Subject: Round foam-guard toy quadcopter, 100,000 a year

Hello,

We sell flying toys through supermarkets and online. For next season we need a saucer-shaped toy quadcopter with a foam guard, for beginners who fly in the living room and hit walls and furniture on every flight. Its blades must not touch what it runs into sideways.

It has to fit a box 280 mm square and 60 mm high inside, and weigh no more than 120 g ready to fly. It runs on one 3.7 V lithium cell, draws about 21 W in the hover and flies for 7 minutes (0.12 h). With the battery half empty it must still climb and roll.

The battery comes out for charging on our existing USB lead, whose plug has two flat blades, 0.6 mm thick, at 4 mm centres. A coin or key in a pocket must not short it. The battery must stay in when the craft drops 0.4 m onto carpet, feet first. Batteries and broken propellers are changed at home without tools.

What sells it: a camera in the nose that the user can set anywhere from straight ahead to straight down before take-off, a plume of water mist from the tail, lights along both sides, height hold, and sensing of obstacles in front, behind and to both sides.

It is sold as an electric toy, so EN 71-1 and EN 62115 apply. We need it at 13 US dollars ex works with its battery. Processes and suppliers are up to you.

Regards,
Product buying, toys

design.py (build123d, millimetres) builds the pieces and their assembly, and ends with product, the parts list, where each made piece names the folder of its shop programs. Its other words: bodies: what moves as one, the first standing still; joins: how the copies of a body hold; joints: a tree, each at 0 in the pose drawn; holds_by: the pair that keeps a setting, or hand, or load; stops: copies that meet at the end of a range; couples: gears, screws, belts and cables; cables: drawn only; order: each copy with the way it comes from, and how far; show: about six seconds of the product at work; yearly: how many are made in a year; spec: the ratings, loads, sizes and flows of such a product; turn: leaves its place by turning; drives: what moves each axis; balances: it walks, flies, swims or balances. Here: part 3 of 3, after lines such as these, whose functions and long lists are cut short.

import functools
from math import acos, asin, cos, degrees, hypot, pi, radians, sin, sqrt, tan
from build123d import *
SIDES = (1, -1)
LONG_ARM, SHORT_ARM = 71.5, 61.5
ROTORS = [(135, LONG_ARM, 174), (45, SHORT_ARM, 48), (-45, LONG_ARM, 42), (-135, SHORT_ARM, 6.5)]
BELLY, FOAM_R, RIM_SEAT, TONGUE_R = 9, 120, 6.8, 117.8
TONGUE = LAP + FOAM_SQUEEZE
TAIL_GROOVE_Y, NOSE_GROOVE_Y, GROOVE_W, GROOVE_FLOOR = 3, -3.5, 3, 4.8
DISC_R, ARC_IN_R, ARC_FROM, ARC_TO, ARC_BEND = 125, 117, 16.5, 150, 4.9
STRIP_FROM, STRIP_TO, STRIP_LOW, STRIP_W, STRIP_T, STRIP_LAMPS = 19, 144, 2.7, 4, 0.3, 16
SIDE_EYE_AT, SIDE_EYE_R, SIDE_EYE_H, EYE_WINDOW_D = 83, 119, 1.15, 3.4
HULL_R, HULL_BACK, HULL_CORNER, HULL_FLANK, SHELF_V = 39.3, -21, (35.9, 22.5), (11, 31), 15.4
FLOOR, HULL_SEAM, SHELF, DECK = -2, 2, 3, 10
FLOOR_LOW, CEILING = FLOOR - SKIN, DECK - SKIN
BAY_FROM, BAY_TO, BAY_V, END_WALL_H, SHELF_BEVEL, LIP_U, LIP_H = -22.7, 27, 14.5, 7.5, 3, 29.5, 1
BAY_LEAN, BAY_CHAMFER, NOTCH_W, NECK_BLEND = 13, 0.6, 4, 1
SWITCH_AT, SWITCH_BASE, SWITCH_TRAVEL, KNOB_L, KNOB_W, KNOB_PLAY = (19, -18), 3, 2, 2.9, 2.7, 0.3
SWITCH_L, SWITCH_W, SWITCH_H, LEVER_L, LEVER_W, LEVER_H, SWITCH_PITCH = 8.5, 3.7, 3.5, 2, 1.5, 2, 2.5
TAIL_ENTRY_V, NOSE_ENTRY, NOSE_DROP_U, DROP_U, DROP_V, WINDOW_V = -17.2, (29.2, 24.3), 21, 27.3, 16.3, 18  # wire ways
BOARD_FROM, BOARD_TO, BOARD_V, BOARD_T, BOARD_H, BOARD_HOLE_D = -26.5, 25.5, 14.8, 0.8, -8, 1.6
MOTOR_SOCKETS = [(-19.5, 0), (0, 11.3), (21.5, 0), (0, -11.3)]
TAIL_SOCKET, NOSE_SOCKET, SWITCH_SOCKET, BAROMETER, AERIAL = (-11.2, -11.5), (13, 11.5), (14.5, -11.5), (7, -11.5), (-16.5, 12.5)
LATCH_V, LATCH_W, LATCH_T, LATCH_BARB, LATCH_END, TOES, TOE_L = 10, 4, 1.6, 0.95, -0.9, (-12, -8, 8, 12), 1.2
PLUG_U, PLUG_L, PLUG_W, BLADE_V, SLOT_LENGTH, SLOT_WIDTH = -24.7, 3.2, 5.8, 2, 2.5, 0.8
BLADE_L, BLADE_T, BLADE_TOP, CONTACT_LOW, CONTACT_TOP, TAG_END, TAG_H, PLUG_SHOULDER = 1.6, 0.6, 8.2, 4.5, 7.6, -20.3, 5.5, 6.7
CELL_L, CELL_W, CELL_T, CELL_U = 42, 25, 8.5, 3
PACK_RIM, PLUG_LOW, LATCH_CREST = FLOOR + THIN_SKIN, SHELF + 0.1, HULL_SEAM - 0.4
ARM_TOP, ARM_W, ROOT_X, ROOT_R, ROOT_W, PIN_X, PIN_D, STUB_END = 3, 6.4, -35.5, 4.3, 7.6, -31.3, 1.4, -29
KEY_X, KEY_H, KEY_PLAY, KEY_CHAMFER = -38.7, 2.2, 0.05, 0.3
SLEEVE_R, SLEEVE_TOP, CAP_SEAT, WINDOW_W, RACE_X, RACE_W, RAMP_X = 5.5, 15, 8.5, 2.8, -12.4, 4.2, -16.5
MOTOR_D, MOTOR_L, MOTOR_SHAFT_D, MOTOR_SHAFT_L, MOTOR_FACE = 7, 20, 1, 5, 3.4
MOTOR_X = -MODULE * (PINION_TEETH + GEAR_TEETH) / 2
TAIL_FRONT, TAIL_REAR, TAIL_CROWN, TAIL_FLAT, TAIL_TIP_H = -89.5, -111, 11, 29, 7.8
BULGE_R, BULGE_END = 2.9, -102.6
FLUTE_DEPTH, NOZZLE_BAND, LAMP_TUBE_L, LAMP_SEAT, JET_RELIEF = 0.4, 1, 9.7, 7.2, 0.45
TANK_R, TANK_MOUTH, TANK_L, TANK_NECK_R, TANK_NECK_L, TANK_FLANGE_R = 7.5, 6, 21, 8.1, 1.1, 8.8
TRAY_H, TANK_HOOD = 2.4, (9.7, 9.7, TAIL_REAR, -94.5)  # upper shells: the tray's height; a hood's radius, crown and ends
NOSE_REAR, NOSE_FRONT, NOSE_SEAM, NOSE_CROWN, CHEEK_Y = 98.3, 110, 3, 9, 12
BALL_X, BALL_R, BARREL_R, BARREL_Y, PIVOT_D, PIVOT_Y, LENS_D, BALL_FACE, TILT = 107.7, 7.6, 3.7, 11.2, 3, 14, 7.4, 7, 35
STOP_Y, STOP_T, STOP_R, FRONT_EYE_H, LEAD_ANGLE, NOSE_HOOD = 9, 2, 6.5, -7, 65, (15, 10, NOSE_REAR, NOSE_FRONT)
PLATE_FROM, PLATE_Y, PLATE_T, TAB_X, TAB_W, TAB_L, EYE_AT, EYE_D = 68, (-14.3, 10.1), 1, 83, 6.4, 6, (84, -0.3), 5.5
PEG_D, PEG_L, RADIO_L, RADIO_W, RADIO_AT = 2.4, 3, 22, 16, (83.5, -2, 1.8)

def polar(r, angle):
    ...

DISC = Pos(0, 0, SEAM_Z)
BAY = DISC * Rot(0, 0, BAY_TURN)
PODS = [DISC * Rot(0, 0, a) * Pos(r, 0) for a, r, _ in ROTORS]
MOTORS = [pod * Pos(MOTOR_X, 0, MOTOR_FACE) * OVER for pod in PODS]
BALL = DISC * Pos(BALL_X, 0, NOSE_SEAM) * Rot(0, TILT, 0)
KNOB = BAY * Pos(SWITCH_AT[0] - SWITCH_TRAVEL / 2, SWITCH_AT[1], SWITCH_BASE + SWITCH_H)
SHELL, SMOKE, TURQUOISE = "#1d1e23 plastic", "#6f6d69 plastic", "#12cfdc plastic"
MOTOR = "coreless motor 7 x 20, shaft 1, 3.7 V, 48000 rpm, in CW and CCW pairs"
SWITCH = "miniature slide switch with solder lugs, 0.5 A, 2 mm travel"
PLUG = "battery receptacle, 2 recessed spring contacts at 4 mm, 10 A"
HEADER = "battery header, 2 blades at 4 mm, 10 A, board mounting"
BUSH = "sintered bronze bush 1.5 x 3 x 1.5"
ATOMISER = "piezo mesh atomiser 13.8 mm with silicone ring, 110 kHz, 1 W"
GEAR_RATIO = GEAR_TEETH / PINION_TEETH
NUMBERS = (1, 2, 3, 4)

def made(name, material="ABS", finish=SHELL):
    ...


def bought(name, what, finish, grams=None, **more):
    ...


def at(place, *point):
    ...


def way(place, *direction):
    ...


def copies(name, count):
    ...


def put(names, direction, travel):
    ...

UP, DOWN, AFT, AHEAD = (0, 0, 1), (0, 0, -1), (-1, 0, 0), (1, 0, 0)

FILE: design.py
PROPELLERS = ["Propeller A-1", "Propeller B-1", "Propeller A-2", "Propeller B-2"]
SPIN = (1, -1, 1, -1)

def drive_unit(n):
    """One arm with its motor, gears, cover, cap and propeller, built aside; the motor's plug goes through its seat ahead of it."""
    return {"group": f"drive {n}", "steps": [
        {"put": [f"Arm-{n}"]}, put(f"Arm bush-{n}", DOWN, 12),
        {"group": f"motor {n}", "steps": [{"put": [f"Motor-{n}", f"Motor shaft-{n}"]}, put(f"Pinion-{n}", DOWN, 8)]}, put(f"@motor {n}", UP, 25),
        {"group": f"spindle {n}", "steps": [{"put": [f"Rotor shaft-{n}"]}, put(f"Rotor gear-{n}", DOWN, 16)]}, put(f"@spindle {n}", DOWN, 12),
        {"group": f"cover {n}", "steps": [{"put": [f"Pod cover-{n}"]}, put(f"Tower bush-{n}", UP, 12)]}, put(f"@cover {n}", DOWN, 18),
        put(f"Pod screw-{n}", UP, 8), put(f"Motor cap-{n}", UP, 16), put(PROPELLERS[n - 1], DOWN, 8)]}


def throttle(turns, seconds):
    """Where the four rotors stand after so many turns, each in its own sense."""
    return {"move": {f"rotor {n}": 360 * t * s for n, t, s in zip(NUMBERS, turns, SPIN)}, "seconds": seconds, "steady": True}


def lead(d, colour, *stretches):
    """A wire through corner points, each stretch given in its own frame; the corners are rounded to three diameters."""
    points = [(place * Pos(*p)).position for place, corners in stretches for p in corners]
    bodies = ["camera" if place is BALL else "airframe" for place, corners in stretches for p in corners]
    ways = [(b - a).normalized() for a, b in zip(points, points[1:])]
    through = [(bodies[0], points[0], ways[0])]
    for k in range(1, len(points) - 1):
        room = min((points[k] - points[j]).length * (0.95 if j in (0, len(points) - 1) else 0.49) for j in (k - 1, k + 1))
        back = min(max(3.1 * d * tan(radians(ways[k - 1].get_angle(ways[k])) / 2), 0.6), room)
        through += [(bodies[k], points[k] - ways[k - 1] * back, ways[k - 1]), (bodies[k], points[k] + ways[k] * back, ways[k])]
    through.append((bodies[-1], points[-1], ways[-1]))
    return {"d": d, "finish": f"{colour} pvc", "through": [[body, [round(v, 2) for v in p], [round(v, 3) for v in w]] for body, p, w in through]}


LOOP_H, MOTOR_MOUTH, SIGNAL_MOUTH = -17.2, BOARD_H - BOARD_T - 4.7, BOARD_H - BOARD_T - 4.3  # where the wires turn under the canopy, and the sockets' mouths
TAIL_ROWS, RADIO_TOP, POLES = [5.2 + 0.6 * row for row in range(6)], RADIO_AT[2] + 0.7, ((1, "red"), (-1, "black"))
LEAD_LOW = 0.6 - TRAY_H  # where the nose's leads pass its rear wall
# Seen on its shaft, a motor with red (plus) and blue leads turns clockwise, and one with white (plus) and black leads anticlockwise.
# The gears reverse that: propeller A, clockwise from above, takes the white and black motor, and propeller B the red and blue one
MOTOR_LEADS = (("white", "black"), ("blue", "red"))


def motor_lead(k, s, colour):
    """Under the cap, down the race, along the arm, over the stub's keys, round the root screw and through the frame's floor."""
    r, race, rear, y = ROTORS[k][1], MOTOR_X - MOTOR_D / 2 - 0.6, MOTOR_FACE + MOTOR_L, 0.45 * s
    drop, socket, h = (DROP_U if r == LONG_ARM else DROP_V) - r, max(map(abs, MOTOR_SOCKETS[k])) - r, FLOOR + KEY_H + 0.5
    return lead(0.8, colour, (PODS[k], [
        (MOTOR_X + 0.8, y, rear - 0.4), (MOTOR_X + 0.8, y, rear + 1.9), (race, y, rear + 1.9), (race, y, 4.6), (RAMP_X + 1.5, y, 0.4),
        (PIN_X + 2, 1.3 * s, h), (PIN_X - 1.4, 1.5 * s, h), (ROOT_X, 2.5 * s, h), (-HULL_R - 1, 1.6 * s, h), (drop, s, h), (drop, s, LOOP_H), (socket, 0.6 * s, LOOP_H), (socket, 0.6 * s, MOTOR_MOUTH)]))


def tail_lead(row, side, colour, onward):
    """From its own pole of the tail socket up through the frame's floor, out of the hull and along the taped groove, two abreast in six rows."""
    u, v, y, h = TAIL_SOCKET[0] + 2 * row - 5 + side / 2, -DROP_V - 0.1 + 0.4 * side, TAIL_GROOVE_Y + 0.4 * side, TAIL_ROWS[row]
    return lead(0.5, colour, (BAY, [(u, TAIL_SOCKET[1], SIGNAL_MOUTH), (u, TAIL_SOCKET[1], LOOP_H), (u, v, LOOP_H), (u, v, h), (HULL_BACK + 0.4, v, h)]),
                (DISC, [(-32, y, h), (TAIL_FRONT + 2, y, h), *onward]))


def on_rim(s, *corners):
    return [(*polar(r, s * a), z) for r, a, z in corners]


def to_rim(row, s):
    """Through the tail shell over the foam's tongue, and past the foam's edge into an arc."""
    h, gap = TONGUE + 0.4 + 0.55 * row, 0.7 + 0.6 * row
    return [(TAIL_FRONT - 4.3, TAIL_GROOVE_Y + 0.4 * s, h), (TAIL_FRONT - 4.8, s * 13, h), (-97, s * 28, h), (-101.5, s * 43, h),
            *on_rim(s, (119, 155.4, h), (119, 152.6, gap), (119, 149.3, gap), (121.1, 147.4, gap + 0.3 * row))]


def to_light_strip(row, s):
    return [*to_rim(row, s), *on_rim(s, (FOAM_R + 0.6, STRIP_TO, STRIP_LOW + row))]


def to_side_eye(s, leg):
    """Along the rim, and past the side emitter's flange to one of its legs."""
    h = SIDE_EYE_H + 0.8 * leg
    along = [(FOAM_R + 1.2, a, h) for a in range(STRIP_TO - 5, SIDE_EYE_AT + 4, -4)]
    return on_rim(s, *along, (FOAM_R + 1.3, SIDE_EYE_AT + 0.86, h), (SIDE_EYE_R - 0.8, SIDE_EYE_AT + 0.88, h + 0.85 * leg), (SIDE_EYE_R - 0.6, SIDE_EYE_AT, h + 0.6 * leg))


def to_mist_disc(s):
    h = TANK_FLANGE_R + 0.5
    return [(TAIL_FRONT - 2.5, TAIL_GROOVE_Y + 0.4 * s, TAIL_ROWS[4]), (TAIL_FRONT - 8, 0.35 * s, 8.3), (TAIL_REAR + 4, 0.35 * s, h), (TAIL_REAR - 3.5, 0.35 * s, h), (TAIL_REAR - TANK_MOUTH - 1, 0.35 * s, TANK_R - 0.5)]


def to_rear_eye(s):
    return [(TAIL_FRONT - 2.5, TAIL_GROOVE_Y + 0.4 * s, TAIL_ROWS[5]), (TAIL_FRONT - 9, 0.6 * s, 9.3), (BULGE_END - 1, 0.6 * s, 9.6), (TAIL_REAR, 0.7 * s, TAIL_CROWN), (TAIL_REAR - LAMP_SEAT + 1.9, 1.2 * s, TAIL_CROWN)]


def nose_lead(pole, k, row, colour, onward):
    """From its own pole of the nose socket along the other groove into the pocket under the nose plate, three abreast."""
    u, y, h = NOSE_SOCKET[0] - 3 + pole, NOSE_GROOVE_Y - 0.75 * k, 6.3 + 0.6 * row
    drop = (NOSE_DROP_U - 2.1 + 0.7 * pole, DROP_V)
    return lead(0.5, colour, (BAY, [(u, NOSE_SOCKET[1], SIGNAL_MOUTH), (u, NOSE_SOCKET[1], LOOP_H), (*drop, LOOP_H), (*drop, h)]), (DISC, [(45, y, h), (PLATE_FROM + 4.5, y, h), *onward]))


def to_front_eye(s):
    y, x = -1 + 0.35 * s, NOSE_REAR - 2.8
    return [(EYE_AT[0] - 5, y - 4.5, 5), (EYE_AT[0] + 5, y - 4.5, 5), (x, y, 5), (x, y, LEAD_LOW), (NOSE_REAR + 2, y, LEAD_LOW), (NOSE_REAR + 5, 1.2 * s, FRONT_EYE_H), (NOSE_FRONT - 2.8, 1.2 * s, FRONT_EYE_H)]


def camera_lead(s, colour):
    """From the camera's back through the ball's slot, and over the end of the radio board."""
    y, (drop, back) = 0.3 * s, polar(BALL_R + 1, LEAD_ANGLE)
    return lead(0.5, colour, (BALL, [(0, y, -0.8), (0, y, -3)]),
                (DISC, [(BALL_X - back, y, NOSE_SEAM - drop), (NOSE_REAR - 2, y + 0.6, -1.5), (NOSE_REAR - 2, y + 1, 5), (NOSE_REAR - 6, y + 1, 5), (NOSE_REAR - 6, y + 1, RADIO_TOP)]))


# Rails, all from the 3.7 V cell (25C, 18 A) through its protection board, the pack's plug and the battery socket (10 A):
#   VM, 3.7 V, 8.5 A at most. Motors 1 to 4, 1.9 A each at full throttle: one low-side MOSFET, a 20 milliohm shunt and a two-pole socket of 2.5 A each.
#     The controller ramps each motor up, reads its shunt, and cuts all four when one draws over 2.5 A for 0.1 s, as a blocked one does (4.4 A).
#     Their gates are pulled low, so that the slide switch and the radio's emergency stop both cut all four.
#   VS, 3.7 V, 0.8 A, behind the MOSFET that the slide switch turns on.
#     Light strips, 0.2 A, with a data wire each, and mist disc, 0.35 A through its own MOSFET and a tapped coil that gives it 80 V peak to peak: tail socket.
#     Camera radio with the camera, 0.16 A: nose socket.
#     Four infrared emitters, 20 mA and one MOSFET each: the front one by the nose socket, the others by the tail socket.
#     A side emitter takes VS from its light strip.
#   3.0 V, 0.1 A, from the regulator on VS: controller, radio, inertial sensor, barometer, and the infrared receiver (nose socket).
# Each harness comes with its keyed plug on, one wire to a pole. It is laid into its open groove and its plug dropped through the frame's floor before the housing and the board go on.
# The wires are drawn into the sockets without their plugs
# The camera's lead has a video core beside its two supply cores, which alone are drawn
CABLES = [
    *[motor_lead(k, s, colour) for k in range(4) for s, colour in zip(SIDES, MOTOR_LEADS[k % 2])],
    *[lead(1.4, colour, (BAY, [(CELL_U - CELL_L / 2 - 1, s * 6.5, PACK_RIM + 6.3), (TAG_END - 0.2, s * (BLADE_V + 0.2), TAG_H)])) for s, colour in POLES],
    *[lead(0.5, "black", (BAY, [(u, SWITCH_AT[1], SWITCH_BASE - 1.8), (u, SWITCH_AT[1], -0.4), (u - du, -16.2, FLOOR_LOW), (u - du, -16.2, LOOP_H),
                                (SWITCH_SOCKET[0] + du, SWITCH_SOCKET[1], LOOP_H), (SWITCH_SOCKET[0] + du, SWITCH_SOCKET[1], SIGNAL_MOUTH)]))
      for u, du in ((SWITCH_AT[0], -0.5), (SWITCH_AT[0] + SWITCH_PITCH, 0.5))],  # middle and outer lug: on with the knob at its outer end
    *[tail_lead(0, s, "blue", to_rim(0, s) + to_side_eye(s, -1)) for s in SIDES],
    *[tail_lead(row, s, colour, to_light_strip(row, s)) for s in SIDES for row, colour in enumerate(("red", "green", "black"), 1)],
    *[lead(0.4, "red", (DISC, on_rim(s, (FOAM_R + 0.5, STRIP_TO - 1, STRIP_LOW + 0.2)) + to_side_eye(s, 1))) for s in SIDES],
    *[tail_lead(4, s, colour, to_mist_disc(s)) for s, colour in POLES],
    *[tail_lead(5, s, colour, to_rear_eye(s)) for s, colour in zip(SIDES, ("yellow", "red"))],
    *[nose_lead(row + 1, -1, row, colour, [(EYE_AT[0] - 6, EYE_AT[1] + 2 * row, 6.5), (EYE_AT[0] - 3.1, EYE_AT[1] + 2 * row, 6.5)]) for row, colour in (*POLES, (0, "white"))],
    *[nose_lead(3.5 + s / 2, 0, s, colour, [(PLATE_FROM + 7.5 + 0.6 * s, NOSE_GROOVE_Y, 5), (PLATE_FROM + 8 + 0.6 * s, NOSE_GROOVE_Y, RADIO_TOP)]) for s, colour in POLES],
    *[nose_lead(5.5 + s / 2, 1, s, colour, to_front_eye(s)) for s, colour in zip(SIDES, ("yellow", "red"))],
    *[camera_lead(s, colour) for s, colour in POLES],
    lead(0.4, "white", (BAY, [(*AERIAL, BOARD_H - BOARD_T), (*AERIAL, LOOP_H - 1), (AERIAL[0], AERIAL[1] - 21, LOOP_H - 1)])),  # aerial, a quarter wave
]

product = {
    "name": "Round foam-guard toy quadcopter",
    "yearly": 100000,
    "pieces": {
        **made("Foam disc", "foam", "#2c2b29 plastic"),  # expanded polypropylene, moulded to 30 g/l
        **made("Lower arc A", "PP", SMOKE), **made("Lower arc B", "PP", SMOKE), **made("Upper arc A", "PP", SMOKE), **made("Upper arc B", "PP", SMOKE),
        **made("Centre frame", "PA6"), **made("Lower housing", "PP"), **made("Canopy", "PP"), **made("Slide knob"), **made("Pack case", "PA6"), **made("Pack base", "PA6"),
        **made("Arm", "PA6"), **made("Pod cover", "PA6"), **made("Motor cap", "PA6"),
        **made("Pinion", "PA6", "white plastic"), **made("Rotor gear", "acetal (POM)", "white plastic"), **made("Rotor shaft", "stainless steel 304", "steel"),
        **made("Propeller A", "PP", TURQUOISE), **made("Propeller B", "PP", TURQUOISE),
        **made("Lower tail shell", "PP"), **made("Upper tail shell", "PP"), **made("Mist nozzle"), **made("Water tank", "ABS", "white plastic"), **made("Filler plug", "silicone", "black rubber"),
        **made("Lower nose shell", "PP"), **made("Upper nose shell", "PA6"), **made("Lens housing front"), **made("Lens housing back"), **made("Nose plate"),
        **made("Flight board", "FR4", "green"), **made("Barometer sponge", "foam", "black foam"), **made("Wick felt", "felt", "white"),
        **made("Tail tape", "PET", "#2f2f30 plastic"), **made("Nose tape", "PET", "#2f2f30 plastic"), **made("Sticker", "card", "white"),
        **{f"{where} screw": {"bought": "TAPPING 1.4x5", "finish": "blackened steel"} for where in ("Rim", "Hull", "Canopy", "Root", "Pod", "Tail", "Nose")},
        **bought("Board screw", "TAPPING 1.4x4", "blackened steel"),
        **bought("Motor", MOTOR, "nickel", 3.31, material="steel, nickel plated"), **bought("Motor shaft", MOTOR, "steel", 0.18, material="stainless steel"),
        **bought("Arm bush", BUSH, "bronze", 0.05, material="sintered bronze"), **bought("Tower bush", BUSH, "bronze", 0.05, material="sintered bronze"),
        **bought("Cell", "lithium polymer pouch cell 852542, 3.7 V, 750 mAh, 25C, with protection board and thermistor", "silver foil", 18, material="foil pouch, lithium polymer"),
        **bought("Pack plug", PLUG, "#34353a plastic", 0.14, material="PA6"), **bought("Pack contact", PLUG, "nickel", 0.04, material="phosphor bronze", flexible=True),
        **bought("Battery socket", HEADER, "black plastic", 0.3, material="PA6"), **bought("Plug blade", HEADER, "nickel", 0.14, material="brass"),
        **bought("Slide switch", SWITCH, "zinc steel", 0.24, material="zinc steel"), **bought("Switch lever", SWITCH, "black plastic", 0.04, material="pom"),
        **bought("Light strip", "addressable RGB LED strip 4 mm, 16 LEDs, 3.7 V, 0.4 W, self-adhesive", "white plastic", 0.7, material="polyimide"),
        **bought("Infrared emitter", "infrared LED 3 mm, 940 nm, 20 mA, 0.03 W", "clear", 0.1, material="epoxy"),
        **bought("Infrared receiver", "infrared receiver module 38 kHz with wide-angle dome, 3 V", "black plastic", 0.3, material="epoxy"),
        **bought("Camera", "camera module 8 x 8 with lens, 720p", "black plastic", 0.5, material="PC"),
        **bought("Camera radio", "Wi-Fi video module 22 x 16, 3.7 V, 0.6 W", "green", 1.2, material="FR4"),
        **bought("Mist seal", ATOMISER, "white rubber", 0.2, material="silicone"), **bought("Mist disc", ATOMISER, "steel", 0.4, material="stainless steel"),
        **bought("Wick", "fibre wick 5 x 19", "white", 0.1, material="felt"),
        **bought("Friction ring", "ORING 3x1", "black rubber"),
    },
    "bodies": {
        "airframe": ["Foam disc-1"],
        **{f"rotor {n}": [f"Rotor shaft-{n}", f"Rotor gear-{n}", PROPELLERS[n - 1]] for n in NUMBERS},
        **{f"armature {n}": [f"Motor shaft-{n}", f"Pinion-{n}"] for n in NUMBERS},
        "camera": ["Lens housing front-1", "Lens housing back-1", "Camera-1", *copies("Friction ring", 2)],
        "knob": ["Switch lever-1", "Slide knob-1"],
    },
    "joins": [
        *[[f"{a}-{n}", f"{b}-{n}", how] for n in NUMBERS for a, b, how in (
            ("Motor", "Arm", "press"), ("Arm bush", "Arm", "press"), ("Tower bush", "Pod cover", "press"), ("Motor cap", "Arm", "snap"),
            ("Pod cover", "Arm", "snap"), ("Pinion", "Motor shaft", "press"), ("Rotor gear", "Rotor shaft", "press"))],
        *[[PROPELLERS[n - 1], f"Rotor shaft-{n}", "press"] for n in NUMBERS],
        ["Lower arc A-1", "Upper arc B-1", "snap"], ["Lower arc B-1", "Upper arc A-1", "snap"],
        *[[name, "Foam disc-1", "glue"] for name in (*copies("Light strip", 2), *copies("Infrared emitter", 2), "Nose plate-1", "Camera radio-1", "Tail tape-1", "Nose tape-1", "Sticker-1")],
        ["Infrared emitter-3", "Upper nose shell-1", "glue"], ["Infrared emitter-4", "Mist nozzle-1", "glue"], ["Infrared receiver-1", "Nose plate-1", "glue"],
        *[[name, "Flight board-1", "solder"] for name in copies("Plug blade", 2)], ["Barometer sponge-1", "Flight board-1", "glue"], ["Slide switch-1", "Centre frame-1", "glue"],
        ["Cell-1", "Pack base-1", "glue"], ["Pack case-1", "Lower housing-1", "snap"],
        ["Water tank-1", "Mist nozzle-1", "glue"], ["Filler plug-1", "Water tank-1", "press"], ["Filler plug-1", "Upper tail shell-1", "snap"], ["Wick-1", "Water tank-1", "press"],
        ["Camera-1", "Lens housing front-1", "glue"],
        ["Pack base-1", "Pack case-1", "weld"], ["Lens housing front-1", "Lens housing back-1", "weld"],  # by ultrasound; the seams are drawn as welded, without their ridges
    ],
    "joints": [
        *[{"name": f"rotor {n}", "type": "hinge", "on": "airframe", "moves": f"rotor {n}", "at": at(pod, 0, 0, 0), "axis": UP} for n, pod in zip(NUMBERS, PODS)],
        *[{"name": f"motor {n}", "type": "hinge", "on": "airframe", "moves": f"armature {n}", "at": at(motor, 0, 0, 0), "axis": UP} for n, motor in zip(NUMBERS, MOTORS)],
        {"name": "camera tilt", "type": "hinge", "on": "airframe", "moves": "camera", "at": at(BALL, 0, 0, 0), "axis": [0, 1, 0], "range": [-TILT, 90 - TILT], "holds_by": ["Friction ring-1", "Upper nose shell-1"]},
        {"name": "power", "type": "slide", "on": "airframe", "moves": "knob", "at": at(KNOB, 0, 0, 0), "axis": way(BAY, 1, 0, 0), "range": [0, SWITCH_TRAVEL], "holds_by": ["Switch lever-1", "Slide switch-1"]},
    ],
    "stops": [
        {"joint": "camera tilt", "at": -TILT, "between": ["Lens housing back-1", "Upper nose shell-1"]},
        {"joint": "camera tilt", "at": 90 - TILT, "between": ["Lens housing back-1", "Lower nose shell-1"]},
        *[{"joint": "power", "at": end, "between": ["Switch lever-1", "Slide switch-1"]} for end in (0, SWITCH_TRAVEL)],
    ],
    "couples": [{"follows": f"motor {n}", "drive": f"rotor {n}", "ratio": -GEAR_RATIO, "between": [f"Pinion-{n}", f"Rotor gear-{n}"]} for n in NUMBERS],
    # After the 31 : 13 stage: 2 mN m at 10,000 rpm hovers 108 g; full throttle gives 3 mN m at 12,300 rpm and 165 g on a fresh cell, 148 g on a half-empty one
    "drives": [{"joint": f"rotor {n}", "by": [f"Motor-{n}", f"Motor shaft-{n}"], "rated": 0.002, "peak": 0.003, "speed": 12300 * 6, "brake": False} for n in NUMBERS],
    "balances": True,
    "cables": CABLES,
    "order": [
        {"put": ["Foam disc-1"]},
        {"group": "hull", "steps": [{"put": ["Centre frame-1"]}, put(["Slide switch-1", "Switch lever-1"], UP, 10)]}, put("@hull", UP, 25),
        *[step for n in NUMBERS for step in (drive_unit(n), put(f"@drive {n}", UP, 30))], put(copies("Root screw", 4), UP, 10),
        put(copies("Infrared emitter", 2), DOWN, 12), put("Light strip-1", (0, 1, 0), 90), put("Light strip-2", (0, -1, 0), 90),
        put(["Upper arc A-1", "Upper arc B-1"], DOWN, 20), put(["Lower arc A-1", "Lower arc B-1"], UP, 15), put(copies("Rim screw", 8), UP, 14),
        {"group": "mist unit", "steps": [
            {"put": ["Mist nozzle-1"]}, put("Infrared emitter-4", AHEAD, 16), put(["Mist seal-1", "Mist disc-1"], AHEAD, 12),
            {"group": "tank", "steps": [{"put": ["Water tank-1"]}, put("Wick felt-1", AFT, 24), put("Wick-1", AFT, 24)]}, put("@tank", AHEAD, 12)]},
        put("Upper tail shell-1", DOWN, 25), put("@mist unit", UP, 25), put("Lower tail shell-1", UP, 16), put(copies("Tail screw", 4), UP, 12), put("Filler plug-1", DOWN, 10),
        {"group": "ball", "steps": [
            {"put": ["Lens housing front-1"]}, put("Camera-1", way(BALL, 0, 0, -1), 10), put("Lens housing back-1", way(BALL, 0, 0, -1), 8),
            put("Friction ring-1", (0, 1, 0), 5), put("Friction ring-2", (0, -1, 0), 5)]},
        {"group": "nose", "steps": [{"put": ["Upper nose shell-1"]}, put("Infrared emitter-3", UP, 18)]},
        put("@nose", DOWN, 25), put("@ball", UP, 16), put("Lower nose shell-1", UP, 12), put(copies("Nose screw", 2), UP, 10),
        put("Camera radio-1", UP, 12),
        {"group": "plate", "steps": [{"put": ["Nose plate-1"]}, put("Infrared receiver-1", DOWN, 8)]}, put("@plate", UP, 10),
        # All harnesses now lie in their grooves with their plugs in the board's pocket; the housing shuts over them, and they are plugged in from the canopy's side
        put(["Tail tape-1", "Nose tape-1", "Sticker-1"], UP, 8), put("Slide knob-1", UP, 6), put("Lower housing-1", UP, 15), put(copies("Hull screw", 4), UP, 10),
        {"group": "board", "steps": [{"put": ["Flight board-1"]}, put(["Battery socket-1", *copies("Plug blade", 2)], UP, 6), put("Barometer sponge-1", DOWN, 6)]},
        put("@board", DOWN, 25), put(copies("Board screw", 2), DOWN, 12), put("Canopy-1", DOWN, 15), put(copies("Canopy screw", 2), DOWN, 22),
        # The plug is soldered to the cell's leads on the bench, and the two go into the case together
        {"group": "pack", "steps": [{"put": ["Pack case-1"]}, put(["Pack plug-1", *copies("Pack contact", 2), "Cell-1"], DOWN, 14), put("Pack base-1", DOWN, 8)]},
        # The pack goes in toes first, and swings down onto the blades and latches
        {"put": ["@pack"], "turn": {"at": at(BAY, BAY_TO - 0.1, 0, HULL_SEAM), "axis": way(BAY, 0, 1, 0), "angle": BAY_LEAN - 1}, "path": [way(BAY, -TOE_L - 0.2, 0, 0), [0, 0, 16]]},
    ],
    "show": [
        {"move": {"power": SWITCH_TRAVEL}, "seconds": 0.4}, {"light": True, "seconds": 0.4}, {"move": {"camera tilt": 90 - TILT}, "seconds": 0.7},
        throttle((1, 1, 1, 1), 0.9), throttle((4, 4, 4, 4), 1.3), throttle((8, 6, 6, 8), 1.3), throttle((12, 8, 10, 10), 1.3),
    ],
    "spec": {"grams": 100, "size": [None, 2 * DISC_R, None], "volts": 3.7, "watts": 21, "run_hours": 0.12},
}
